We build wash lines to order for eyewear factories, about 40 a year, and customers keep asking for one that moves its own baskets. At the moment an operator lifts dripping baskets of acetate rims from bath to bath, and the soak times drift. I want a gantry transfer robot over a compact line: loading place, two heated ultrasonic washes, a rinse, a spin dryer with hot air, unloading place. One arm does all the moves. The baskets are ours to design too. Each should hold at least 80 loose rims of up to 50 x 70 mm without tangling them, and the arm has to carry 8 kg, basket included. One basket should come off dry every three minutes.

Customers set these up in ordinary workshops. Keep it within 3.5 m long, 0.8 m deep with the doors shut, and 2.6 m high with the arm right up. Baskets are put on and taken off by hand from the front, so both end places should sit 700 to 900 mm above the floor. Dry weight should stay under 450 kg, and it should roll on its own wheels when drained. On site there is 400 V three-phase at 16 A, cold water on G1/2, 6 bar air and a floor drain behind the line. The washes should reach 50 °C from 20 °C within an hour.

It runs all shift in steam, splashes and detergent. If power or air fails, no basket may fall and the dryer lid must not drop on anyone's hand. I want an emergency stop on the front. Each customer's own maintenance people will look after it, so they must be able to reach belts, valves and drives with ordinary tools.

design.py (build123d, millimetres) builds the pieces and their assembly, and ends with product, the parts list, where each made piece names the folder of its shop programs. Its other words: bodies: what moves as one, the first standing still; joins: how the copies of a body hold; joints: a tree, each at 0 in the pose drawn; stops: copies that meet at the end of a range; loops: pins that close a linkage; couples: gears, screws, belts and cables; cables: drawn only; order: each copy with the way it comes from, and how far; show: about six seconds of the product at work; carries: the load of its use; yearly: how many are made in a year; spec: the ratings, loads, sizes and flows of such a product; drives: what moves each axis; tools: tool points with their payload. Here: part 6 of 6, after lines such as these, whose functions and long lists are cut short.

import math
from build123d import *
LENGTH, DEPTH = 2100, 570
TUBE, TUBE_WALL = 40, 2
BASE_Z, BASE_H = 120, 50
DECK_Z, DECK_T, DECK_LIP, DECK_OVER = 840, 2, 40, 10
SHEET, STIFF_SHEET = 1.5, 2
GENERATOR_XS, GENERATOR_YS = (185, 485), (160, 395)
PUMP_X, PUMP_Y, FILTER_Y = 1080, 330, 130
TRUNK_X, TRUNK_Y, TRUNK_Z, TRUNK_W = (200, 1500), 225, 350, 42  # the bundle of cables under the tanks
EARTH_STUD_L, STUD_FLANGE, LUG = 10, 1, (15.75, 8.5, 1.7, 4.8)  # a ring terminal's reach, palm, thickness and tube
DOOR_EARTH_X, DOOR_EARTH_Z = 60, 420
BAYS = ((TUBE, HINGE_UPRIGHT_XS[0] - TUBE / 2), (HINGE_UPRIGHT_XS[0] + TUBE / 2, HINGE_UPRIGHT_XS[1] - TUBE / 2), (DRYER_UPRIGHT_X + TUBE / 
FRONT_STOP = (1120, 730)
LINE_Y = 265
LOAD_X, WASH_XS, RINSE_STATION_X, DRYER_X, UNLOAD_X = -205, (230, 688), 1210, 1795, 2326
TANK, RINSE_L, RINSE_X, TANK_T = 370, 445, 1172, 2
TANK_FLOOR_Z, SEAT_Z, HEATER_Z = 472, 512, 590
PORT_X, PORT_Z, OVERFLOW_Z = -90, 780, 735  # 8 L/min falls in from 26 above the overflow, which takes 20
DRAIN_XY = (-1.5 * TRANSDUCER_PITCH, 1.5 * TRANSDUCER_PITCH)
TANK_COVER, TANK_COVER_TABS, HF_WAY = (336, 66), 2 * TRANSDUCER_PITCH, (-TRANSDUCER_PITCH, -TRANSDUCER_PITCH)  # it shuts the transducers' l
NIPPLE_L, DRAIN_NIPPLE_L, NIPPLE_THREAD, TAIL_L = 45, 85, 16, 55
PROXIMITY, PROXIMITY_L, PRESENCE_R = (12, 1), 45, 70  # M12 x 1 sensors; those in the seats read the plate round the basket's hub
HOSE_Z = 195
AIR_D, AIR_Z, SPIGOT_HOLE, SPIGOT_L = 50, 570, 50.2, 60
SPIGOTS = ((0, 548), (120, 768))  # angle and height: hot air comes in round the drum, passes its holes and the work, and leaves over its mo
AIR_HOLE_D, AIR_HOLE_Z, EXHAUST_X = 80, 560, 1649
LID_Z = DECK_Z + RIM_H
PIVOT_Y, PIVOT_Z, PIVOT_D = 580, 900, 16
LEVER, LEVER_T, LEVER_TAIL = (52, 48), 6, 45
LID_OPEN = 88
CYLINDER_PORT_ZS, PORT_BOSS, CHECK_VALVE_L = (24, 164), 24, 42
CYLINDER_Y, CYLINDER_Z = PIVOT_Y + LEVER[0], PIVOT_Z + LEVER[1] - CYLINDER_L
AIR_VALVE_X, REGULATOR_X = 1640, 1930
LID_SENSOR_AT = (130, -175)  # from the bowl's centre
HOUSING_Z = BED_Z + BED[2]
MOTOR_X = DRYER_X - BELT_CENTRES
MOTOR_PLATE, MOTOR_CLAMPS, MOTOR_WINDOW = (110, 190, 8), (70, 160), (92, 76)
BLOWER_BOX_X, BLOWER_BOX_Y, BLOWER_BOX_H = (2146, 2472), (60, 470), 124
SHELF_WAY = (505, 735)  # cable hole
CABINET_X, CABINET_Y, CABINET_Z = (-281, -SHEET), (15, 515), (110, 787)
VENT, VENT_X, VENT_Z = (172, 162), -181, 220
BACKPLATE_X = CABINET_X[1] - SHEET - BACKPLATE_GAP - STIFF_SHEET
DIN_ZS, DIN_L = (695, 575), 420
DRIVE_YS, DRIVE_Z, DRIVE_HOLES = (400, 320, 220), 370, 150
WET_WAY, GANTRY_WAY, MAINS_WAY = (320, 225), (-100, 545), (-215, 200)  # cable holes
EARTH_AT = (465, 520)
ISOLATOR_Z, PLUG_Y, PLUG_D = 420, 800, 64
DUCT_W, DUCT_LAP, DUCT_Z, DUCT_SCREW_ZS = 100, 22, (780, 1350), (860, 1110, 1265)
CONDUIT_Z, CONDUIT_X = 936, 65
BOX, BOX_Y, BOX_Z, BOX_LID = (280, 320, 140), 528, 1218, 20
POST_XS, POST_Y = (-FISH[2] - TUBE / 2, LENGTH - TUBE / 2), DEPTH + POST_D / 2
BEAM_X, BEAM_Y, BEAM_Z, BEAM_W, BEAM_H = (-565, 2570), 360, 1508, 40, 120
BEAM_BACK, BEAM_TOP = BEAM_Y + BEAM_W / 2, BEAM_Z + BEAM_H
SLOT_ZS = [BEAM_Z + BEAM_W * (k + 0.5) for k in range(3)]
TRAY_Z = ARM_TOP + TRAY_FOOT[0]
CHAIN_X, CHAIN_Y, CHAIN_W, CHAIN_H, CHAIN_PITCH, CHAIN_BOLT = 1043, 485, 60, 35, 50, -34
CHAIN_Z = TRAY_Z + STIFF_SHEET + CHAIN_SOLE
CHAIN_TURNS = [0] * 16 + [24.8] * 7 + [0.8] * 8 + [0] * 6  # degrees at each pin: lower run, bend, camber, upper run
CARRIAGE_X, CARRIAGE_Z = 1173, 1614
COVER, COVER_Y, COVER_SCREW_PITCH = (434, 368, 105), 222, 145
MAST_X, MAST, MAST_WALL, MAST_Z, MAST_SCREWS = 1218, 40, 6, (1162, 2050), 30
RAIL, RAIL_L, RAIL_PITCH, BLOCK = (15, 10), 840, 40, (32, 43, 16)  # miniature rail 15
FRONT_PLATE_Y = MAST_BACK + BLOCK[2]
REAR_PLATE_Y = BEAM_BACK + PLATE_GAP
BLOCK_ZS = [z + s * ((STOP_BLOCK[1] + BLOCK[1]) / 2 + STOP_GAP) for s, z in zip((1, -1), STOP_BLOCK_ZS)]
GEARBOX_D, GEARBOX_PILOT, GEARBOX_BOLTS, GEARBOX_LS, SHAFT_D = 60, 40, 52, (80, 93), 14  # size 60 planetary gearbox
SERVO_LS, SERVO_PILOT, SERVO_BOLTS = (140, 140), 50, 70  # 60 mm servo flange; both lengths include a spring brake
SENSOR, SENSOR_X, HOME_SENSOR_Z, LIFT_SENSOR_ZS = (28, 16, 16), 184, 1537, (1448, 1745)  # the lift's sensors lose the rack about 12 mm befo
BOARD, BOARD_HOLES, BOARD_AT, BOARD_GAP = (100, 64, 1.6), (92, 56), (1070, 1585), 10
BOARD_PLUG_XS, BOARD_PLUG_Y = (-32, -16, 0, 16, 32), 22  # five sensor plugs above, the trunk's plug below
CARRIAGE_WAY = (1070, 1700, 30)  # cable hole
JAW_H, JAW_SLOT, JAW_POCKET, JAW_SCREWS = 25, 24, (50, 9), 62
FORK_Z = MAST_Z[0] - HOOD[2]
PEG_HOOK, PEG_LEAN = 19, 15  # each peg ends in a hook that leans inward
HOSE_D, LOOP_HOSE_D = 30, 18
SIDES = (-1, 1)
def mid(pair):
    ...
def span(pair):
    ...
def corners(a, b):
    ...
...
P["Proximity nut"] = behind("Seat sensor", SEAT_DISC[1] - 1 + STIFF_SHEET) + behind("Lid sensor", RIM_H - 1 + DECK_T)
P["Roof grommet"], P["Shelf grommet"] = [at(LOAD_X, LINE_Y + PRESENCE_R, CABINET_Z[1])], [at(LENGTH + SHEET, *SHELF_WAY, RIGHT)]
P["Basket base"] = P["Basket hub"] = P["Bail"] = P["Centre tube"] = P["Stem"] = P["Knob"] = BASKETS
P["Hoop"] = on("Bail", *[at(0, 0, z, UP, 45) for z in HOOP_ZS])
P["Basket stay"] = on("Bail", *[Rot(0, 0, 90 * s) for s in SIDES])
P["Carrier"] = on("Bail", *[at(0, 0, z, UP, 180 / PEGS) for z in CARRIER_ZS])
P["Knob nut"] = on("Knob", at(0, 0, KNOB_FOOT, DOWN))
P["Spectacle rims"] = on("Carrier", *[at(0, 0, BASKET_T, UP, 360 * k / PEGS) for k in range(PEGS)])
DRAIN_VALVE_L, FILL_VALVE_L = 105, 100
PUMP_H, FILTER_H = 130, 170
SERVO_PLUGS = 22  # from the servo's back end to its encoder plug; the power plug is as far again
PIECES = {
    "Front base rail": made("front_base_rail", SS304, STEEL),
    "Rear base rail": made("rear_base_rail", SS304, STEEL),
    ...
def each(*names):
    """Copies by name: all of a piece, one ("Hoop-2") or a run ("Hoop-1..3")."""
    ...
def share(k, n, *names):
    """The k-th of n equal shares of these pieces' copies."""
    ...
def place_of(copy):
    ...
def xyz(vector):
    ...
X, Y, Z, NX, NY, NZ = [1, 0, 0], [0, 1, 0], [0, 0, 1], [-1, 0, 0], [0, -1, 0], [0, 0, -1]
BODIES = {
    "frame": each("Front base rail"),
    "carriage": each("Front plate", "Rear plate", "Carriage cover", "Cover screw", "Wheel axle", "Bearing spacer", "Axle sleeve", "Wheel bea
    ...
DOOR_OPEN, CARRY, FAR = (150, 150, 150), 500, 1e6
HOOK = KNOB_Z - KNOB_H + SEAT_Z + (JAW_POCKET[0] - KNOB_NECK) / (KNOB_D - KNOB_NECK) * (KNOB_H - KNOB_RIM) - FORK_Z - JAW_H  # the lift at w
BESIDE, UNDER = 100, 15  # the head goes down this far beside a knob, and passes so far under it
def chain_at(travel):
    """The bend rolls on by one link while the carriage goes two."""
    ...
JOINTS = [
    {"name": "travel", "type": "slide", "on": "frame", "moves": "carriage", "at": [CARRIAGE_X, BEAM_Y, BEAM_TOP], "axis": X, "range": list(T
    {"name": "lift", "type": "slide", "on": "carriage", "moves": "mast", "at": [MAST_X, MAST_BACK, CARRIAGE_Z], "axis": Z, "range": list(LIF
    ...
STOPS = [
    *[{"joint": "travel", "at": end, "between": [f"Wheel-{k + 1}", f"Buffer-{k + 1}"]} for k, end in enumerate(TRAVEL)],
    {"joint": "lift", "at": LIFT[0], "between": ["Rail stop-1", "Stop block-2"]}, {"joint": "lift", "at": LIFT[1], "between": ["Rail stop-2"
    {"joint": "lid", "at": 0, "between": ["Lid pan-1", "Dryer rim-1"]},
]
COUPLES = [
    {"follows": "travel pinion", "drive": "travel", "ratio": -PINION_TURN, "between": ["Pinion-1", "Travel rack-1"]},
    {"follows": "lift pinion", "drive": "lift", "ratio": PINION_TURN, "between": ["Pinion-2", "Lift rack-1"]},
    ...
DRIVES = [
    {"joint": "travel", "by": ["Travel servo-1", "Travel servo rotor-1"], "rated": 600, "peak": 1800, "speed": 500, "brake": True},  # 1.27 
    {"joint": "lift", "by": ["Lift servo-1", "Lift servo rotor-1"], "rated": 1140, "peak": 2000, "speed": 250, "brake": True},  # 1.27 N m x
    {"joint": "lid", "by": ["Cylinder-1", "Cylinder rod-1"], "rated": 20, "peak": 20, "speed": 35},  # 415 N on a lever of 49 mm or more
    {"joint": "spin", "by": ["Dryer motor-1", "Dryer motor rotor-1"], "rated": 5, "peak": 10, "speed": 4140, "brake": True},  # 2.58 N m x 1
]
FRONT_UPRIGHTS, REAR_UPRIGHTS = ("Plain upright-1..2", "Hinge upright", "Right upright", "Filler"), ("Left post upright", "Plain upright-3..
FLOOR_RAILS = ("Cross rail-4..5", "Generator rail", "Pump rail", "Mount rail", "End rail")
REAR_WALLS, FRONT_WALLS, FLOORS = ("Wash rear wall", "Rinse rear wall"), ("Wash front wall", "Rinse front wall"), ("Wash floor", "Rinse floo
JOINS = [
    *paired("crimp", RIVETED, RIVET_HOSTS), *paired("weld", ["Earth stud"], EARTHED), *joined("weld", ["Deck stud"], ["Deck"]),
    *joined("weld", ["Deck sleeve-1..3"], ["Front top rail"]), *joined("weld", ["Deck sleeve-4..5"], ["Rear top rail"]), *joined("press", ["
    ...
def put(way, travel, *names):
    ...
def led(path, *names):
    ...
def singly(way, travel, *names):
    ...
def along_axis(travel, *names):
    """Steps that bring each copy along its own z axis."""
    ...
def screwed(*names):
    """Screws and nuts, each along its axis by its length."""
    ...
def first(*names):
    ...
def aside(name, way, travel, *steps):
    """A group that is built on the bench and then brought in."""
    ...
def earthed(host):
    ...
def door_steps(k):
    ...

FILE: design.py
def basket_steps(k):
    def mine(*names):
        return share(k, 4, *names)

    hanging = [{"put": [copy], "path": [[0, 0, PEG_HOOK], xyz(Plane(place_of(copy)).x_dir * 56)]} for copy in mine("Spectacle rims")]
    return aside(f"basket {k + 1}", Z, 400, first(*mine("Basket base")), singly(Z, 200, *mine("Basket hub", "Centre tube", "Carrier")), hanging, singly(Z, 200, *mine("Basket stay", "Hoop", "Bail")),
                 singly(Z, 40, *mine("Stem", "Knob nut", "Knob")))


def wheel_steps(k):
    rings = list(zip(share(k, 2, "Wheel bearing inner"), share(k, 2, "Wheel bearing outer")))
    return aside(f"wheel {k + 1}", NY, 20, first(f"Wheel axle-{k + 1}"),
                 aside(f"hub {k + 1}", Y, 80, first(f"Wheel-{k + 1}"), put(NY, 15, *rings[0]), put(Y, 30, f"Bearing spacer-{k + 1}"), put(Y, 15, *rings[1])), put(Y, 40, f"Axle sleeve-{k + 1}"))


def roller_steps(k, way):
    return aside(f"side roller {k}", way, 20, first(f"Roller block-{k}"), put(NZ, 35, f"Roller stud-{k}", f"Roller-{k}"), put(Z, 15, f"Roller nut-{k}"))


def drive_steps(k):
    axis = AXES[k]
    return (put(Y, 90, f"{axis} gearbox", f"{axis} gearbox output", f"{axis} gearbox input") + screwed(f"{axis} gearbox screw") + along_axis(10, f"Pinion key-{k + 1}") + put(NY, 30, f"Pinion-{k + 1}")
            + screwed(f"Pinion screw-{k + 1}") + put(Y, 40, f"{axis} servo", f"{axis} servo rotor") + put(Y, 25, *share(k, 2, "Servo screw")) + put(Z, 45, f"Hub screw-{k + 1}"))


COVERED = [c for c in each("Lift rail screw") if any(abs(place_of(c).position.Z - z) < BLOCK[1] / 2 + 8 for z in BLOCK_ZS)]  # the blocks are pushed aside for these
FRAME_STEPS = [
    first("Front base rail"), put(Y, 50, *FLOOR_RAILS), put(Y, 50, "Rear base rail"), put(NZ, 20, "Castor pad", "Foot plate"), singly(Z, 50, *FRONT_UPRIGHTS, *REAR_UPRIGHTS),
    put(NX, 50, "Cabinet rail"), put(X, 50, "Hanger rail"), put(Y, 50, "Cylinder rail"), put(Z, 50, "Front top rail", "Rear top rail"), put(Z, 50, "Cross rail-1..3"), put(NY, 40, "Fascia tab", "Catch tab"),
    put(Y, 30, "Cable hanger"), put(NZ, 30, "Cable rail"), along_axis(45, "Frame sleeve", "Deck sleeve", "Pivot sleeve"),
    *[earthed(host) for host in list(EARTHED)[3:7]], along_axis(15, "Hanger stud", "Rivet nut", "Small rivet nut"),
    *[put(NZ, 20, *share(k, 4, "Castor", "Castor wheel", "Castor pedal")) for k in range(4)], screwed("Castor screw"),
    *[aside(f"foot {k}", NZ, 30, first(f"Levelling foot-{k}", f"Foot pad-{k}"), put(Z, 40, f"Foot nut-{k}")) for k in (1, 2)],
    led([[0, 0, 12], [0, -DEPTH, 0]], "Generator"), put(Z, 700, "Pump", "Filter"), screwed("Generator screw", "Pump screw"),
    aside("dryer drive", Z, 700, first("Dryer bed"),
          aside("spindle", Z, 60, first("Spindle housing"), put(Z, 250, "Spindle"), put(NZ, 60, "Spindle bearing inner-1", "Spindle bearing outer-1"), put(Z, 220, "Spindle bearing inner-2", "Spindle bearing outer-2"),
                put(Z, 200, "Spindle seal"), along_axis(10, "Spindle key")),
          aside("dryer motor", Z, 60, first("Motor plate"), put(Z, 40, "Dryer motor", "Dryer motor rotor"), along_axis(10, "Lock washer-5..8"), screwed("Dryer motor screw"), put(NZ, 40, "Motor pulley"), screwed("Motor pulley screw")),
          put(Z, 10, "Lock washer-1..4", "Motor clamp washer", "Jack block"), screwed("Housing screw", "Motor clamp screw", "Jack block screw", "Jack screw"),
          put(NZ, 40, "Spindle pulley"), put(NZ, 10, "Spindle washer-1"), put(NZ, 10, "Lock washer-9"), screwed("Spindle screw-1"),
          [{"put": ["V-belt-1"], "in_place": "wound"}],  # the endless belt is laid on with the motor slid in, and tightened by the jack screw
          aside("belt guard", NZ, 40, first("Belt guard"), along_axis(10, "Guard nut")), screwed("Guard screw")),
    screwed("Bed screw", "Bed nut"),
]
WET_STEPS = [
    aside("wet deck", Z, 500, first("Deck"), put(Z, 30, "Drip tray"), put(NZ, 10, "Deck stud"), singly(NZ, 30, *REAR_WALLS, *FRONT_WALLS, "Bowl"), put(NZ, 30, *FLOORS, "Bowl floor"), put(Z, 400, "Weir", "Bowl collar"),
          along_axis(20, "Drain nipple", "Overflow nipple", "Fill nipple", "Air spigot"), put(NZ, 20, "Tank tab"), earthed("Wash front wall-1"),
          *[aside(f"rest {k}", Z, 400, first(f"Basket rest-{k}"), put(NZ, 10, f"Locator nut-{k}"), put(Z, 10, f"Locator-{k}"), put(Z, 35, f"Locator washer-{k}"), screwed(f"Locator screw-{k}")) for k in (1, 2, 3)],
          along_axis(20, "Transducer", "Tank heater", "Level switch"), along_axis(75, "Bath probe", "Level nut"), put(NZ, 90, "Transducer cover"), screwed("Transducer cover screw"),
          along_axis(20, "Lead grommet", "Drain valve", "Drain tail-4", "Loop tail")),
    *[led([[0, 0, -20], [0, s * 100, 0]], f"{name}-{run}") for name in ("Deck washer", "Deck nut") for s, run in zip(SIDES, ("1..3", "4..5"))],
    [{"put": [tie], "in_place": "tied"} for tie in each("Cable tie")],
    put(Z, 20, "Dryer rim"), *[led([[0, 0, -70], [0, s * 250, 0]], *each("Rim screw")[k::2]) for k, s in enumerate(SIDES)], put(Y, 100, "Fish plate"),
    *[aside(post, Y, 300, first(post), along_axis(85, *sleeves), put(Z, 50, f"Post arm-{k + 1}"), put(NY, 10, f"Arm cap-{k + 1}"), put(Z, 10, f"Seat plate-{k + 1}"), along_axis(15, nuts))
      for k, (post, nuts, *sleeves) in enumerate((("Left post", "Post rivet nut-1..8", "Post sleeve-3..6"), ("Right post", "Post rivet nut-9..10", "Post sleeve-1..2", "Long sleeve")))],
    screwed("Fish bolt", "Post bolt", "Post nut"),
    *[put(Y, 120, *share(k, 3, "Fill valve", "Fill union")) for k in range(3)], put(Y, 120, "Drain tail-1..3"),
    put(NZ, 50, "Lid sensor"), led([[0, 0, -70], [0, -250, 0]], "Proximity nut-3"),
    aside("turntable", Z, 400, first("Turntable"), aside("drum", Z, 50, first("Drum floor"), singly(Z, 20, "Drum", "Drum mouth"), put(Z, 240, "Drum lining")), screwed("Drum screw")),
    singly(Z, 320, "Spindle washer-2", "Lock washer-10", "Spindle screw-2"),
    *[aside(f"pivot {k}", Z, 20, first(f"Pivot block-{k}"), along_axis(20, f"Pivot bush-{k}")) for k in (1, 2)], screwed("Pivot screw"),
    aside("lid", Z, 80, first("Lid pan"), put(Z, 25, "Lid spacer"), put(Z, 10, "Lid top"), put(Z, 10, "Lid arm"), screwed("Lid screw"), put(Z, 50, "Lid lever"), screwed("Lever bolt", "Lever nut")),
    put(X, 120, "Lid shaft"), along_axis(10, "Shaft washer"), screwed("Lid set screw", "Shaft bolt"), put(Y, 30, *REAR_PANELS), screwed("Rear screw"), along_axis(10, "Panel grommet"),
    put(Y, 20, "Cylinder foot", "Air valve", "Air regulator"), screwed("Cylinder foot screw", "Air valve screw", "Regulator screw"),
    aside("cylinder", Y, 60, first("Cylinder", "Cylinder rod"), along_axis(10, "Check valve"), put(Z, 25, "Rod lock nut"), put(Z, 25, "Rod end", "Rod end ball")),
    put(X, 45, "Cylinder pin"), screwed("Cylinder pin nut"), put(Z, 40, "Rod spacer"), screwed("Rod bolt", "Rod nut"),
]
CABINET_STEPS = [
    put(NX, 20, "Left panel"), put(X, 20, "Right panel"), screwed("Panel screw"), along_axis(10, "Air grommet", "Shelf grommet"),
    aside("shelves", X, 30, first("Upper shelf"), put(NZ, 10, "Locator nut-5"), put(NZ, 30, "Shelf side"), put(NX, 30, "Lower shelf"), along_axis(10, "Corner nut"), screwed("Corner screw"),
          aside("blower", NY, 500, first("Blower base"), along_axis(10, "Blower cover nut"), put(Z, 20, "Hot-air blower")), screwed("Blower screw")),
    led([[20, 0, 0], [0, 0, -40], [0, -DEPTH, 0]], "Shelf screw"), led([[0, 0, BLOWER_BOX_H + 2], [0, -DEPTH, 0]], "Blower cover"), screwed("Blower cover screw"), put(Z, 20, "Unload seat"),
    aside("cabinet", NX, 30, first("Cabinet"), put(NZ, 20, "Cabinet floor"), put(Z, 20, "Cabinet roof"), put(NX, 30, "Mouth frame"), put(Z, 20, "Tray pad"), along_axis(10, "Backplate stud"), earthed("Cabinet-1"),
          along_axis(10, "Nameplate nut", "Roof grommet")),
    along_axis(12, "Hanger washer"), along_axis(12, "Hanger nut"), along_axis(30, "Backplate spacer"),
    aside("backplate", NX, 300, first("Backplate"), put(X, 10, "Earth nut", "Backplate nut"), put(NX, 20, "DIN rail", "Servo drive", "Inverter"), screwed("DIN screw", "Drive screw", "Earth screw"), put(NX, 20, *SWITCHGEAR)), screwed("Backplate stud nut"),
    along_axis(70, "Filter fan", "Outlet filter", "Nameplate", "Isolator", "Gland-1", "Grommet", "Wall grommet"), screwed("Nameplate screw"), led([[0, -40, 0], [-150, 0, 0]], "Isolator contacts", "Gland nut-1"),
    aside("top tray", Z, 50, first("Top tray"), put(NZ, 10, "Locator nut-4"), put(Z, 20, "Load seat"), put(NZ, 20, "Seat sensor-1"), put(NZ, 40, "Proximity nut-1")), screwed("Top tray screw"),
    put(NZ, 20, "Seat sensor-2"), put(NZ, 40, "Proximity nut-2"), put(Z, 20, "Locator-4..5"), put(Z, 35, "Locator washer-4..5"), screwed("Seat screw"),
    put(NX, 15, "Cover post", "Cover gasket"), aside("cabinet cover", NX, 40, first("Cabinet cover"), earthed("Cabinet cover-1")), screwed("Cabinet cover screw"), put(Y, 50, "Mains plug"),
    aside("stop fascia", NY, 80, first("Middle fascia"), put(NY, 10, "Stop collar"), put(NY, 15, "Stop button-2", "Stop button head-2"), put(Y, 15, "Stop contacts-2")),
    put(NY, 40, "Left fascia", "Right fascia"), screwed("Fascia screw"), put(NY, 40, "Door magnet"), *[door_steps(k) for k in range(3)],
]
GANTRY_STEPS = [
    aside("duct", NX, 20, first("Duct"), along_axis(10, "Duct nut")), screwed("Duct screw"), along_axis(15, "Duct grommet", "Post grommet"), put(NX, 30, "Duct cover"), screwed("Duct cover screw"),
    aside("control box", X, 20, first("Control box"), put(NY, 50, "Lid tab"), along_axis(10, "Box terminal nut"), put(NY, 130, "Box terminals"), screwed("Box terminal screw"), along_axis(15, "Gland-2", "Gland nut-2")), screwed("Control box screw"),
    aside("control lid", NY, 100, first("Control lid"), *[put(NY, 90, *share(k, 2, "Temperature controller", "Controller window")) for k in range(2)], put(NY, 40, "Display", "Display glass"),
          put(NY, 15, "Stop button-1", "Stop button head-1"), put(NY, 15, "Start switch", "Legend plate", "Label plate"), put(Y, 90, "Controller clamp", "Display clamp", "Stop contacts-1", "Start contacts")),
    screwed("Control lid screw"),
    aside("beam", Z, 30, first("Beam"), put(NX, span(BEAM_X), "Beam nut", "Slot nut"), aside("rack", Y, 30, first("Travel rack"), along_axis(15, "Rack dowel")),
          put(Y, 30, "Limit flag"), put(NZ, 50, "Home flag"), screwed("Travel rack screw", "Limit flag screw", "Home flag screw"),
          put(NX, 20, "End plate-1"), put(X, 20, "End plate-2"), screwed("End screw"), along_axis(15, "Buffer")),
    screwed("Beam screw"),
    aside("rear carriage", Y, 120, first("Rear plate"), drive_steps(0), put(NY, 10, "Keeper spacer"), *[put(NY, 35, f"Roller stud-{k}", f"Roller-{k}") for k in (9, 10)], put(Y, 15, "Roller nut-9..10"),
          *[roller_steps(k, NY) for k in range(5, 9)],
          screwed("Roller block screw-9..16"), put(NY, 10, "Sensor-3..5"), screwed("Sensor screw-5..10"), *[wheel_steps(k) for k in range(2)], put(NY, 20, "Tie bar"),
          along_axis(10, "Axle washer-3..4"), screwed("Axle screw-3..4", "Rear tie screw"),
          put(Y, 20, "Chain bracket"), screwed("Chain bracket screw")),
    aside("front carriage", NY, 260, first("Front plate"), put(NY, 10, "Lift mount", "Stop block", "Sensor-1..2", "Board spacer"), put(NY, 10, "Carriage board"), screwed("Stop block screw", "Sensor screw-1..4", "Board screw"),
          along_axis(10, "Lift mount washer"), screwed("Lift mount screw"),  # these are reached from behind, and tightened last, when the mesh is set
          drive_steps(1), *[roller_steps(k, Y) for k in range(1, 5)], screwed("Roller block screw-1..8"),
          aside("mast", NY, 60, first("Mast"), put(Y, 20, "Lift rail", "Rail block"), put(Y, 20, "Rail stop"), put(NX, 20, "Lift rack"), put(Z, 10, "Mast cap"), put(NZ, 10, "Hood"),
                screwed(*[c for c in each("Lift rail screw") if c not in COVERED]), [{**put(Y, 17, *COVERED)[0], "aside": {"Rail block-1": [0, 0, -100], "Rail block-2": [0, 0, 100]}}],
                screwed("Rail stop screw", "Lift rack screw", "Mast cap screw", "Hood screw"), put(NZ, 40, "Jaw"), screwed("Jaw screw")),
          screwed("Rail block screw")),
    along_axis(10, "Axle washer-1..2"), screwed("Axle screw-1..2", "Front tie screw"), along_axis(30, "Roller lock screw"), put(NY, 120, "Carriage cover"), screwed("Cover screw"),
    aside("chain tray", Y, 200, first("Chain tray"), put(NZ, 10, "Tray foot")), screwed("Tray screw"),
    put(Z, 40, "Chain fixed end", "Chain moving end"), screwed("Chain fixed screw", "Chain moving screw"),
    [{"put": [link], "in_place": "threaded"} for link in each("Chain link")],  # the chain comes as one length, is laid in the tray and snapped onto its ends
    [{"put": [tie], "in_place": "tied"} for tie in each("Chain tie")],
]
ORDER = sum(FRAME_STEPS + WET_STEPS + CABINET_STEPS + [basket_steps(k) for k in range(4)] + GANTRY_STEPS, [])


# ---------------------------------------------------------------- cables and hoses but for the conduits
# Rails
#   400 V 3N~ 16 A: CEE plug, isolator, breaker with branch fuses; the loads are spread over the phases, 14 A on each.
#   Earth: from the terminals to backplate, cabinet, cover, frame and tanks, and from the frame to each door; every motor has its earth core in its own cable.
#   230 V switched: the contactor feeds both servo drives (8.5 A peak each), the inverter (2.5 A), the heater relays and the load relays.
#   24 V 5 A: the power supply feeds PLC, safety relay, standstill monitor, the whole control box, fill valves and sensors.
#   24 V switched: a contact of the safety relay feeds both coils of the lid's air valve and, through the drives' brake outputs, both servos' brakes (0.3 A each).
# Loads
#   Travel and lift servos: a drive each; power (4 x 0.75 mm2 with a brake pair) and encoder cables run through duct, tray and chain.
#     Each drive opens its brake only while its motor holds the axis.
#     At work the drives are limited to 300 N along the beam and 400 N on the mast, and trip on a lag: a jam puts 1.4 kN on a ball block, which bears 5.6.
#     The lift's current weighs the fork after each pick and each set-down, so a missed basket stops the line.
#     From each pick until the fork weighs empty, the PLC holds the carriage to 150 mm/s: a stop from 500 could throw the basket off.
#   Five sensors on the carriage: plugged into its board, one cable from there. Home goes to the PLC; the four limits go to the drives' overtravel inputs, which brake with the rated force.
#   Two seat sensors: PLC inputs, a cable each. No basket is fetched from an empty load seat, or brought to a full unload seat.
#   Dryer motor: the inverter, with ramps of 5 s. Its brake (230 V, 0.2 A): load relay 4, by a cable of its own; it lifts before the run, and closes at rest.
#   Generators (4 A each): load relays 1 and 2. Pump (0.4 A): load relay 3. The PLC times them, and lets each, and the tank's heater, run only while its level switch is wet.
#   Each wash tank's two heating mats (8 A together) and the blower (9 A): a heater relay each, on a phase of its own.
#   Bath probes: a cable each to the terminals, and on through the conduit to the tank's temperature controller, which works that tank's heater relay.
#   Fill valves and the lid's air valve: PLC outputs. Level switches and the cylinder's reed switches: PLC inputs. Filter fan: its fuse on the terminals.
#   Both stop buttons lie in the safety relay's two channels; it drops the contactor, the drives' safe torque off and the lid's valve, and the brakes close.
#   Without power that valve vents the side that shuts the lid, and the check valve holds the other: the lid stays where it is, and lifts by hand.
#   The lid's sensor closes the inverter's safe torque off. The standstill monitor reads the dryer motor's leads, and frees the coil that opens the lid.
#   The head goes into the dryer only with the lid open. It waits 2 s over every station for the basket to hang still.
#   Each cable is drawn as one sheath, without its cores and plugs
def bent(d, *points, body="frame"):
    """Points along straight runs, with a bend of three and a half diameters at each corner."""
    line = [Vector(*p) for p in points]
    ways = [(b - a).normalized() for a, b in zip(line, line[1:])]
    through = [(line[0], ways[0])]
    for corner, a, b in zip(line[1:], ways, ways[1:]):
        lead = 3.5 * d * math.tan(math.radians(a.get_angle(b)) / 2)
        through += [(corner - a * lead, a), (corner + b * lead, b)]
    return [[body, xyz(p), xyz(way)] for p, way in through + [(line[-1], ways[-1])]]


def cable(d, *points, body="frame", finish="black rubber"):
    return {"d": d, "finish": finish, "through": bent(d, *points, body=body)}


def terminal(name, side, y=0, out=25):
    """A terminal on the top (1) or the underside (-1) of a unit on the rails."""
    return (*P[name][0].position + Vector(-out, y, side * SWITCHGEAR[name][3] / 2),)


def jumper(d, a, b, z):
    return cable(d, a, (*a[:2], z), (*b[:2], z), b)


def drive_top(y, out):
    return (BACKPLATE_X - out, y, DRIVE_Z + DRIVE_HOLES / 2 - 10)


RAIL_X, LANE, WET_LANE, EARTH_WIRE = BACKPLATE_X - 7.5, 8, 11, "#8ab52a plastic"
BETWEEN_RAILS, OVER_DRIVES, OVER_RAILS, DROP_X = 630, 490, 765, CHAIN_END.X - 110
CABINET_CABLES = [
    cable(13, (MAINS_WAY[0], PLUG_Y, PLUG_D / 2), (MAINS_WAY[0], 700, PLUG_D / 2), (MAINS_WAY[0], 610, MAINS_WAY[1]), (MAINS_WAY[0], 458, MAINS_WAY[1]), (MAINS_WAY[0], 458, ISOLATOR_Z - 28)),
    jumper(7, (MAINS_WAY[0], 470, ISOLATOR_Z + 28), terminal("Breaker", -1, 25), BETWEEN_RAILS - 5),
    jumper(6, terminal("Breaker", 1, -20), terminal("Contactor", 1), OVER_RAILS), jumper(4, terminal("Breaker", 1, 10, 40), terminal("Power supply", 1, 0, 40), OVER_RAILS + 5),
    jumper(3, terminal("Safety relay", 1, 0, 12), terminal("Contactor", 1, -10, 12), OVER_RAILS - 5),
    cable(6, terminal("Contactor", -1, 0, 18), terminal("Terminals", 1, -55, 18)), cable(4, terminal("Breaker", -1, -15, 18), terminal("Terminals", 1, 15, 18)),
    cable(4, terminal("Power supply", -1), terminal("PLC", 1, 70)), jumper(3, terminal("Safety relay", -1, -5, 40), terminal("PLC", 1, 82, 40), BETWEEN_RAILS + 3),
    cable(3, terminal("Heater relays", -1), terminal("PLC", 1, -15)), cable(3, terminal("Standstill monitor", -1), terminal("PLC", 1, 35)),
    jumper(3, terminal("Standstill monitor", 1, 0, 55), terminal("Safety relay", 1, 0, 55), OVER_RAILS),
    cable(4, (RAIL_X - 100, 180, DIN_ZS[0]), (RAIL_X - 160, 180, DIN_ZS[0]), (RAIL_X - 160, DRIVE_YS[2], DRIVE_Z + 25), (BACKPLATE_X - 142, DRIVE_YS[2], DRIVE_Z + 25)),
    jumper(4, terminal("Terminals", -1, -64, 25), terminal("Load relays", -1, 10, 25), OVER_DRIVES + 25), jumper(3, terminal("PLC", -1, 75, 25), terminal("Load relays", -1, -15, 25), OVER_DRIVES + 25),
    jumper(3, terminal("Safety relay", -1, 5, 10), terminal("Terminals", 1, -68, 10), BETWEEN_RAILS), jumper(4, terminal("Terminals", 1, -30, 24), terminal("Heater relays", -1, 20, 55), BETWEEN_RAILS + 2),
    *[cable(6, terminal("Terminals", -1, y - DRIVE_YS[0] + 25, 18), drive_top(y, 25.5)) for y in DRIVE_YS[:2]], jumper(6, terminal("Terminals", -1, -70, 8), drive_top(DRIVE_YS[2], 15.5), OVER_DRIVES - 20),
    *[jumper(4, terminal("PLC", -1, 10 - 30 * k, 42), drive_top(y, 70 + 15 * k), OVER_DRIVES + 24 - 10 * k) for k, y in enumerate(DRIVE_YS)],
    cable(3, terminal("Terminals", -1, 70, 8), (RAIL_X - 8, EARTH_AT[0] - 20, EARTH_AT[1]), (BACKPLATE_X - 3, EARTH_AT[0] - 4, EARTH_AT[1]), finish=EARTH_WIRE),
    cable(4, terminal("Terminals", -1, 60, 20), (RAIL_X - 20, 435, 270), (VENT_X + 65, 435, VENT_Z - 50), (VENT_X + 65, CABINET_Y[0] + 60, VENT_Z - 50)),
]


def plug_of(axis, k):
    """The side of a servo's encoder (1) or power plug (2)."""
    return (*(P[f"{axis} servo"][0] * Pos(-9, GEARBOX_D / 2 + 7, k * SERVO_PLUGS - SERVO_LS[AXES.index(axis)])).position,)

def gantry_cable(d, lane, start, end):
    """From the cabinet up the duct, along the tray and through the chain to the carriage."""
    x, y, z = GANTRY_WAY[0] + LANE * lane, CHAIN_Y + LANE * lane, GANTRY_WAY[1] - 8
    fixed = bent(d, *start, (x, 455, z), (x, POST_Y + 25, z), (x, POST_Y + 25, DUCT_Z[1] + 80), (x, y, TRAY_Z + 8), (CHAIN_X - 200, y, TRAY_Z + 8), (CHAIN_X - 100, y, CHAIN_Z), (CHAIN_X - 25, y, CHAIN_Z))
    links = [[f"link {k + 1}", xyz((p * Pos(CHAIN_PITCH / 2, LANE * lane, 0)).position), xyz(Plane(p).x_dir)] for k, p in enumerate(P["Chain link"])]
    return {"d": d, "finish": "black rubber", "through": fixed + links + bent(d, (CHAIN_END.X - 25, y, CHAIN_END.Z), (DROP_X, y, CHAIN_END.Z), *end, body="carriage")}


def servo_cable(d, lane, axis, k):
    y, (px, py, pz) = DRIVE_YS[AXES.index(axis)] + 7 * k - 10.5, plug_of(axis, k)
    return gantry_cable(d, lane, [(BACKPLATE_X - 146, y, DRIVE_Z + 45), (BACKPLATE_X - 146, y, OVER_DRIVES)], [(DROP_X, py, pz), (px, py, pz)])


BOARD_FACE, (WAY_X, WAY_Z, _) = FRONT_PLATE_Y - BOARD_GAP - BOARD[2], CARRIAGE_WAY


def sensor_cable(k, x, *points):
    start = (BOARD_AT[0] + x, BOARD_FACE, BOARD_AT[1] + BOARD_PLUG_Y)
    return cable(3, start, (start[0], BOARD_FACE - 20 - 4 * k, start[2]), *points, body="carriage")


def through_plate(k, x, z):
    return [(WAY_X + x, BOARD_FACE - 20 - 4 * k, WAY_Z + z), (WAY_X + x, REAR_PLATE_Y - 3.5, WAY_Z + z)]


SENSOR_Y, SENSOR_END = REAR_PLATE_Y - 3.5, SENSOR[0] / 2
GANTRY_CABLES = [
    servo_cable(6.5, 2, "Travel", 1), servo_cable(7.5, 1, "Travel", 2), servo_cable(6.5, 0, "Lift", 1), servo_cable(7.5, -1, "Lift", 2),
    gantry_cable(6, -2, [(RAIL_X - 75, 210, DIN_ZS[1]), (RAIL_X - 120, 210, DIN_ZS[1])],
                 [(DROP_X, CHAIN_Y - 2 * LANE, WAY_Z + 6), (WAY_X, CHAIN_Y - 2 * LANE, WAY_Z + 6), (WAY_X, COVER_Y + 20, WAY_Z + 6), (WAY_X, COVER_Y + 20, BOARD_AT[1] - BOARD_PLUG_Y), (WAY_X, BOARD_FACE, BOARD_AT[1] - BOARD_PLUG_Y)]),
    *[sensor_cable(0, x, (BOARD_AT[0] + x + 20, FRONT_PLATE_Y - 8 - 10 * (z < BOARD_AT[1]), z), (LIFT_SENSOR_X - SENSOR_END, FRONT_PLATE_Y - 8, z)) for x, z in zip(BOARD_PLUG_XS[:2:-1], LIFT_SENSOR_ZS)],
    sensor_cable(1, BOARD_PLUG_XS[0], *through_plate(1, -7, -3), (WAY_X - 7, SENSOR_Y, SLOT_ZS[1] + 20), (CARRIAGE_X - SENSOR_X, SENSOR_Y, SLOT_ZS[1] + 20), (CARRIAGE_X - SENSOR_X, SENSOR_Y, HOME_SENSOR_Z + SENSOR[1] / 2)),
    sensor_cable(2, BOARD_PLUG_XS[1], *through_plate(2, 0, -8), (WAY_X, SENSOR_Y, SLOT_ZS[2] - 4), (CARRIAGE_X - SENSOR_X + SENSOR_END, SENSOR_Y, SLOT_ZS[2] - 4)),
    sensor_cable(3, BOARD_PLUG_XS[2], *through_plate(3, 7, -3), (WAY_X + 7, SENSOR_Y, BEAM_TOP + 10), (CARRIAGE_X + 105, SENSOR_Y, BEAM_TOP + 10), (CARRIAGE_X + 105, SENSOR_Y, SLOT_ZS[2] - 4), (CARRIAGE_X + SENSOR_X - SENSOR_END, SENSOR_Y, SLOT_ZS[2] - 4)),
]

STRIP_Y, STRIP_Z = BOX_Y + BOX[2] - SHEET - 20, BOX_Z - 20


def box_lead(x, name, deep):
    back = (P[name.rsplit("-", 1)[0]][int(name[-1]) - 1] * Pos(0, 0, deep)).position
    return cable(3, (BOX_X + x, STRIP_Y, STRIP_Z), (BOX_X + x, STRIP_Y - 12, STRIP_Z), (back.X, STRIP_Y - 12, back.Z), (*back,))


BOX_CABLES = [
    cable(14, (RAIL_X - 66, 232.5, GANTRY_WAY[1] + 14), (GANTRY_WAY[0], 450, GANTRY_WAY[1] + 14), (GANTRY_WAY[0], POST_Y, GANTRY_WAY[1] + 14), (GANTRY_WAY[0], POST_Y, CONDUIT_Z), (CONDUIT_X, POST_Y, CONDUIT_Z),
          (CONDUIT_X, POST_Y, STRIP_Z - 100), (BOX_X - 40, STRIP_Y + 8, STRIP_Z - 12)),
    box_lead(-50, "Temperature controller-1", -84), box_lead(30, "Temperature controller-2", -84), box_lead(20, "Display-1", -32), box_lead(-30, "Stop contacts-1", 45), box_lead(50, "Start contacts-1", 45),
]


def wet_cable(d, lane, *end, start=None, trunk=True):
    """From the cabinet through its wall and along the trunk under the tanks."""
    thin, k = divmod(lane, 16)  # sixteen lanes in a square, and nine thin ones between them
    across = 4 - thin
    dy, dz = (WET_LANE * (n - (across - 1) / 2) for n in (k % across, k // across))
    start = start or (RAIL_X - 42, 304 + LANE * (k + thin / 2), DIN_ZS[1] + 7 - 6 * thin)
    x = -215 + dz
    run = [(170, TRUNK_Y + dy, TRUNK_Z + dz), (end[0][0], TRUNK_Y + dy, TRUNK_Z + dz)] if trunk else []
    return cable(d, start, (x, *start[1:]), (x, WET_WAY[0] + dy, WET_WAY[1] + dz), (60, WET_WAY[0] + dy, WET_WAY[1] + dz), *run[:1 + (end[0][0] > 220)], *end)


def heater_relay(k):
    return (RAIL_X - 100, 110 + 20 * k, DIN_ZS[0])


def load_relay(k):
    return (RAIL_X - 55, 242 + 16 * k, DIN_ZS[1] + 7)


TAG_Z, GENERATOR_TOP, TRUNK_END = TANK_FLOOR_Z - TANK_T - 27, BASE_Z + TUBE + 100, TRUNK_X[1] - 60
MOTOR_BOX = (MOTOR_X - 84, LINE_Y - 45, HOUSING_Z + MOTOR_PLATE[2] + 85)
WET_CABLES = [
    *[wet_cable(7, lane, (130, y, 215), (GENERATOR_XS[0] + 20, y, 215), start=load_relay(k), trunk=False) for k, (lane, y) in enumerate(((0, 200), (3, 345)))],
    *[wet_cable(7, 12 + k, (x, TANK_FRONT - 8, TRUNK_Z + 30), (x, TANK_FRONT - 8, HEATER_Z - 95), start=heater_relay(k)) for k, x in enumerate(WASH_XS)],
    *[jumper(6, (x + 12, TANK_FRONT - 8, HEATER_Z - 95), (x + 12, TANK_REAR + 8, HEATER_Z - 95), 399) for x in WASH_XS],
    *[wet_cable(4, 22 + k, (x, TANK_FRONT - 46, TRUNK_Z), (x, TANK_FRONT - 46, z), (x, TANK_FRONT - 20, z), trunk=k > 0) for k, (x, _, z) in enumerate(p.position for p in P["Bath probe"])],
    *[wet_cable(4, lane, (x, TANK_FRONT - 38, TRUNK_Z), (x, TANK_FRONT - 38, z), (x, TANK_FRONT - 20, z)) for lane, (x, _, z) in zip((8, 9, 4), [p.position for p in P["Level switch"]])],
    *[wet_cable(4, lane, (x + PORT_X + 90, 513, TRUNK_Z + 30), (x + PORT_X, 521, 650), (x + PORT_X, 521, PORT_Z - 54)) for lane, x in zip((15, 14, 11), TANK_XS)],
    wet_cable(6, 2, (900, PUMP_Y, 200), (PUMP_X - 42, PUMP_Y, 200), start=load_relay(2)),
    wet_cable(4, 5, (FRONT_STOP[0], 50, TRUNK_Z + 20), (FRONT_STOP[0], 50, FRONT_STOP[1] - 19)),
    wet_cable(8, 6, (TRUNK_END, 150, MOTOR_BOX[2]), (MOTOR_BOX[0] - 10, 150, MOTOR_BOX[2]), (MOTOR_BOX[0] - 10, *MOTOR_BOX[1:]), start=(BACKPLATE_X - 142, DRIVE_YS[2], DRIVE_Z)),
    wet_cable(5, 16, (TRUNK_END + 20, 170, MOTOR_BOX[2] + 25), (MOTOR_BOX[0] + 10, 170, MOTOR_BOX[2] + 25), (MOTOR_BOX[0] + 10, MOTOR_BOX[1], MOTOR_BOX[2] + 25), start=load_relay(3)),
    wet_cable(4, 19, (TRUNK_X[1], 120, 440), (DRYER_X + LID_SENSOR_AT[0], LINE_Y + LID_SENSOR_AT[1], 440), (DRYER_X + LID_SENSOR_AT[0], LINE_Y + LID_SENSOR_AT[1], LID_Z - 1 - PROXIMITY_L)),
    wet_cable(4, 21, (TRUNK_X[1] + 10, 440, 440), (2020, SHELF_WAY[0], 440), (2020, *SHELF_WAY), (2200, *SHELF_WAY), (UNLOAD_X, LINE_Y + PRESENCE_R, SHELF_WAY[1]), (*(P["Seat sensor"][1] * Pos(0, 0, -PROXIMITY_L)).position,)),
    cable(4, (RAIL_X - 42, 440, DIN_ZS[1] + 7), (-150, 440, DIN_ZS[1] + 7), (LOAD_X, LINE_Y + PRESENCE_R, 700), (*(P["Seat sensor"][0] * Pos(0, 0, -PROXIMITY_L)).position,)),
    wet_cable(7, 1, (TRUNK_X[1] + 20, 170, 400), (2030, 170, 400), (2030, LINE_Y - 33, AIR_HOLE_Z - 5), (mid(BLOWER_BOX_X) - 115, LINE_Y - 31, AIR_Z), start=heater_relay(2)),
    wet_cable(4, 7, (TRUNK_X[1] + 6, 400, AIR_CABLE[1] - 60), (AIR_CABLE[0] + 3, 480, AIR_CABLE[1]), (AIR_CABLE[0] + 3, DEPTH + 16, AIR_CABLE[1]), (AIR_VALVE_X - 60, DEPTH + 16, CYLINDER_Z - 14)),
    wet_cable(3, 10, (TRUNK_X[1], 400, AIR_CABLE[1] - 60), (AIR_CABLE[0] - 3, 480, AIR_CABLE[1]), (AIR_CABLE[0] - 3, CYLINDER_Y + 20, AIR_CABLE[1]), (DRYER_X - 90, CYLINDER_Y + 20, CYLINDER_Z + 48)),
]
WET_CABLES[-1]["through"].append(["cylinder", [DRYER_X - 5, CYLINDER_Y + 20, CYLINDER_Z + 48], X])
WET_CABLES.append(jumper(4, (AIR_VALVE_X - 50, DEPTH + 8, CYLINDER_Z + 14), (AIR_VALVE_X + 50, DEPTH + 8, CYLINDER_Z + 14), CYLINDER_Z + 40))
for k, (x, y) in enumerate(zip(WASH_XS, GENERATOR_YS)):  # each generator feeds its tank's transducers, a column at a time
    for column, dx in enumerate(GRID):
        tags = [(x + dx + 25, LINE_Y + dy, TAG_Z) for dy in GRID if (dx, dy) != DRAIN_XY]
        lead, (way_x, way_y) = (GENERATOR_XS[1] - 50, y - 30 + 12 * column), (a + b for a, b in zip((x + HF_WAY[0], LINE_Y + HF_WAY[1]), corners(5, 5)[column]))
        WET_CABLES.append(cable(3, (*lead, GENERATOR_TOP), (*lead, 290), (way_x, way_y, 300 + 4 * column), (way_x, way_y, TAG_Z - 22), (tags[0][0], way_y - 12, TAG_Z - 6), (tags[0][0], tags[0][1] + 3, TAG_Z - 6)))
        WET_CABLES += [cable(3, (a[0], a[1] + 3, TAG_Z), (b[0], b[1] - 3, TAG_Z)) for a, b in zip(tags, tags[1:])]


def lug_end(host, beyond=0):
    return (*(EARTHED[host] * Pos(LUG[0] + beyond, 0, STUD_FLANGE + LUG[3] / 2)).position,)


def earth_wire(y, out, host, z, *way):
    """From the earth terminals down the cabinet to a stud."""
    start = terminal("Terminals", -1, y, out)
    return cable(3, start, (*start[:2], z), *way, lug_end(host, 20), lug_end(host), finish=EARTH_WIRE)


def through_wall(out, z):
    return [(RAIL_X - out, WET_WAY[0], z), (50, WET_WAY[0], z)]


EARTH_WIRES = [
    earth_wire(70, 16, "Cabinet-1", lug_end("Cabinet-1", 20)[2]), earth_wire(70, 23, "Cabinet cover-1", 180, (lug_end("Cabinet cover-1")[0], 445, 180)),
    earth_wire(65, 12, "Wash front wall-1", WET_WAY[1] + 26, *through_wall(12, WET_WAY[1] + 26), (50, 60, WET_WAY[1] + 26), (50, 60, 440)),
    earth_wire(65, 26, "Cross rail-5", WET_WAY[1] - 26, *through_wall(26, WET_WAY[1] - 26)),
    *[{"d": 3, "finish": EARTH_WIRE, "through": [[name.lower(), xyz(lug_end(door)), NZ], ["frame", [bay[1] - TUBE / 2, TUBE + 10, DOOR_EARTH_Z - 110], X], ["frame", xyz(lug_end(upright)), Z]]}
      for name, bay, door, upright in zip(DOORS, BAYS, EARTHED, list(EARTHED)[3:])],
]
PUMP_PORT_Z, VALVE_Y = BASE_Z + TUBE + 95, DEPTH + SHEET


def mouth(place, length):
    """Where a hose leaves a tail, valve or spigot, and which way."""
    return "frame", xyz((place * Pos(0, 0, length)).position), xyz(Plane(place).z_dir)


def hose(d, finish, *through):
    return {"d": d, "finish": finish, "through": [list(point) for point in through]}


HOSES = [  # each end is held by a worm clip or a push-in fitting; the clips aren't drawn
    *[hose(HOSE_D, "grey rubber", mouth(p, length), ("frame", [p.position.X, 510, HOSE_Z], Y), ("frame", [p.position.X, DEPTH + 10, HOSE_Z], Y))
      for p, length in [*[(p, DRAIN_VALVE_L) for p in P["Drain valve"]], (P["Drain tail"][-1], TAIL_L)]],
    *[hose(HOSE_D, "grey rubber", mouth(p, TAIL_L), ("frame", [p.position.X, DEPTH + 10, OVERFLOW_Z], Y)) for p in P["Drain tail"][:WALL_PORTS]],
    hose(LOOP_HOSE_D, "grey rubber", mouth(P["Loop tail"][0], TAIL_L), ("frame", [PUMP_X, PUMP_Y, BASE_Z + TUBE + PUMP_H], NZ)),
    hose(LOOP_HOSE_D, "grey rubber", ("frame", [PUMP_X + 68, PUMP_Y, PUMP_PORT_Z], X), ("frame", [PUMP_X + 168, mid((PUMP_Y, FILTER_Y)), PUMP_PORT_Z], NY), ("frame", [PUMP_X + 68, FILTER_Y, PUMP_PORT_Z], NX)),
    hose(LOOP_HOSE_D, "grey rubber", mouth(P["Loop tail"][1], TAIL_L), ("frame", [PUMP_X, FILTER_Y, BASE_Z + TUBE + FILTER_H], NZ)),
    hose(AIR_D, "#b5472f rubber", mouth(P["Air spigot"][0], SPIGOT_L), ("frame", [mid(BLOWER_BOX_X) - 140, LINE_Y, AIR_Z], X)),
    hose(AIR_D, "#b5472f rubber", mouth(P["Air spigot"][1], SPIGOT_L), ("frame", [EXHAUST_X, DEPTH + 5, SPIGOTS[1][1]], Y)),
    hose(6, "blue plastic", ("frame", [REGULATOR_X - 34, VALVE_Y + 23, CYLINDER_Z], NX), ("frame", [DRYER_X, VALVE_Y + 17, CYLINDER_Z - 70], NX), ("frame", [AIR_VALVE_X, VALVE_Y + 11, CYLINDER_Z - 30], Z)),
    *[hose(6, "blue plastic", ("frame", [AIR_VALVE_X, VALVE_Y + 34, CYLINDER_Z + 9 * s], Y), ("cylinder", [DRYER_X - x, CYLINDER_Y, CYLINDER_Z + z], X))
      for s, x, z in zip(SIDES, (32, PORT_BOSS + CHECK_VALVE_L), CYLINDER_PORT_ZS)],
    hose(4, "blue plastic", ("cylinder", [DRYER_X - 27, CYLINDER_Y, CYLINDER_Z + CYLINDER_PORT_ZS[0] + 5.5], Z), ("cylinder", [DRYER_X - PORT_BOSS - 18, CYLINDER_Y, CYLINDER_Z + CYLINDER_PORT_ZS[1] - 18], Z)),
]
CABLES = CABINET_CABLES + GANTRY_CABLES + BOX_CABLES + WET_CABLES + EARTH_WIRES + HOSES


TAKE, LEAVE = [x - MAST_X for x in WASH_XS]


def run(start, end, seconds, carrying=False):
    stations = sorted((t for t in range(-1500, 1500, CHAIN_PITCH) if min(start, end) < t < max(start, end)), reverse=end < start) + [end]
    return [{"move": {"travel": t, **chain_at(t), **({"basket.turn": -math.degrees((t - TAKE) / FAR)} if carrying else {})}, "seconds": round(seconds * (t - before) / (end - start), 3), "steady": True}
            for before, t in zip([start] + stations, stations)]


def hoist(lift, seconds, **more):
    return [{"move": {"lift": lift, **more}, "seconds": seconds}]


SHOW = (run(0, TAKE + BESIDE, 1.4) + hoist(HOOK - UNDER, 0.8, spin=720) + run(TAKE + BESIDE, TAKE, 0.3) + hoist(HOOK - 0.3, 0.1) + hoist(HOOK - 0.3 + CARRY, 1.3, **{"basket.slide": CARRY})
        + run(TAKE, LEAVE, 3.1, carrying=True) + [{"move": {"lid": LID_OPEN}, "seconds": 2}] + hoist(HOOK - 0.3, 1.3, **{"basket.slide": 0}) + hoist(HOOK - UNDER, 0.1) + run(LEAVE, LEAVE + BESIDE, 0.3) + hoist(0, 0.8))


# ---------------------------------------------------------------- product
product = {
    "name": "Gantry transfer robot over an eyewear wash line",
    "yearly": 40,
    "pieces": PIECES,
    "bodies": BODIES,
    "joins": JOINS,
    "joints": JOINTS,
    "stops": STOPS,
    "loops": [{"between": ["piston", "lid"], "at": [DRYER_X, CYLINDER_Y, PIVOT_Z + LEVER[1]], "axis": X}, {"between": [f"link {len(CHAIN_TURNS)}", "carriage"], "at": list(CHAIN_END), "axis": Y}],
    "couples": COUPLES,
    "drives": DRIVES,
    "tools": [{"on": "Jaw-1", "at": [MAST_X, LINE_Y, FORK_Z + JAW_H], "payload_kg": 8}],
    "cables": CABLES,
    "order": ORDER,
    "show": SHOW,
    "carries": [{"on": each("Jaw"), "newtons": 80}],
    "spec": {"grams": 400000,
             "volts": 400, "watts": 9000, "hot": {**{mat: 90 for mat in each("Tank heater")}, "Hot-air blower-1": 60},
             "flows": [{"of": "water", "bar": 0.03, "in": [x, LINE_Y + 100, DECK_Z - 5], "out": xyz((valve * Pos(0, 0, DRAIN_VALVE_L - 5)).position), "bore": 20} for x, valve in zip(TANK_XS, P["Drain valve"])]},
}
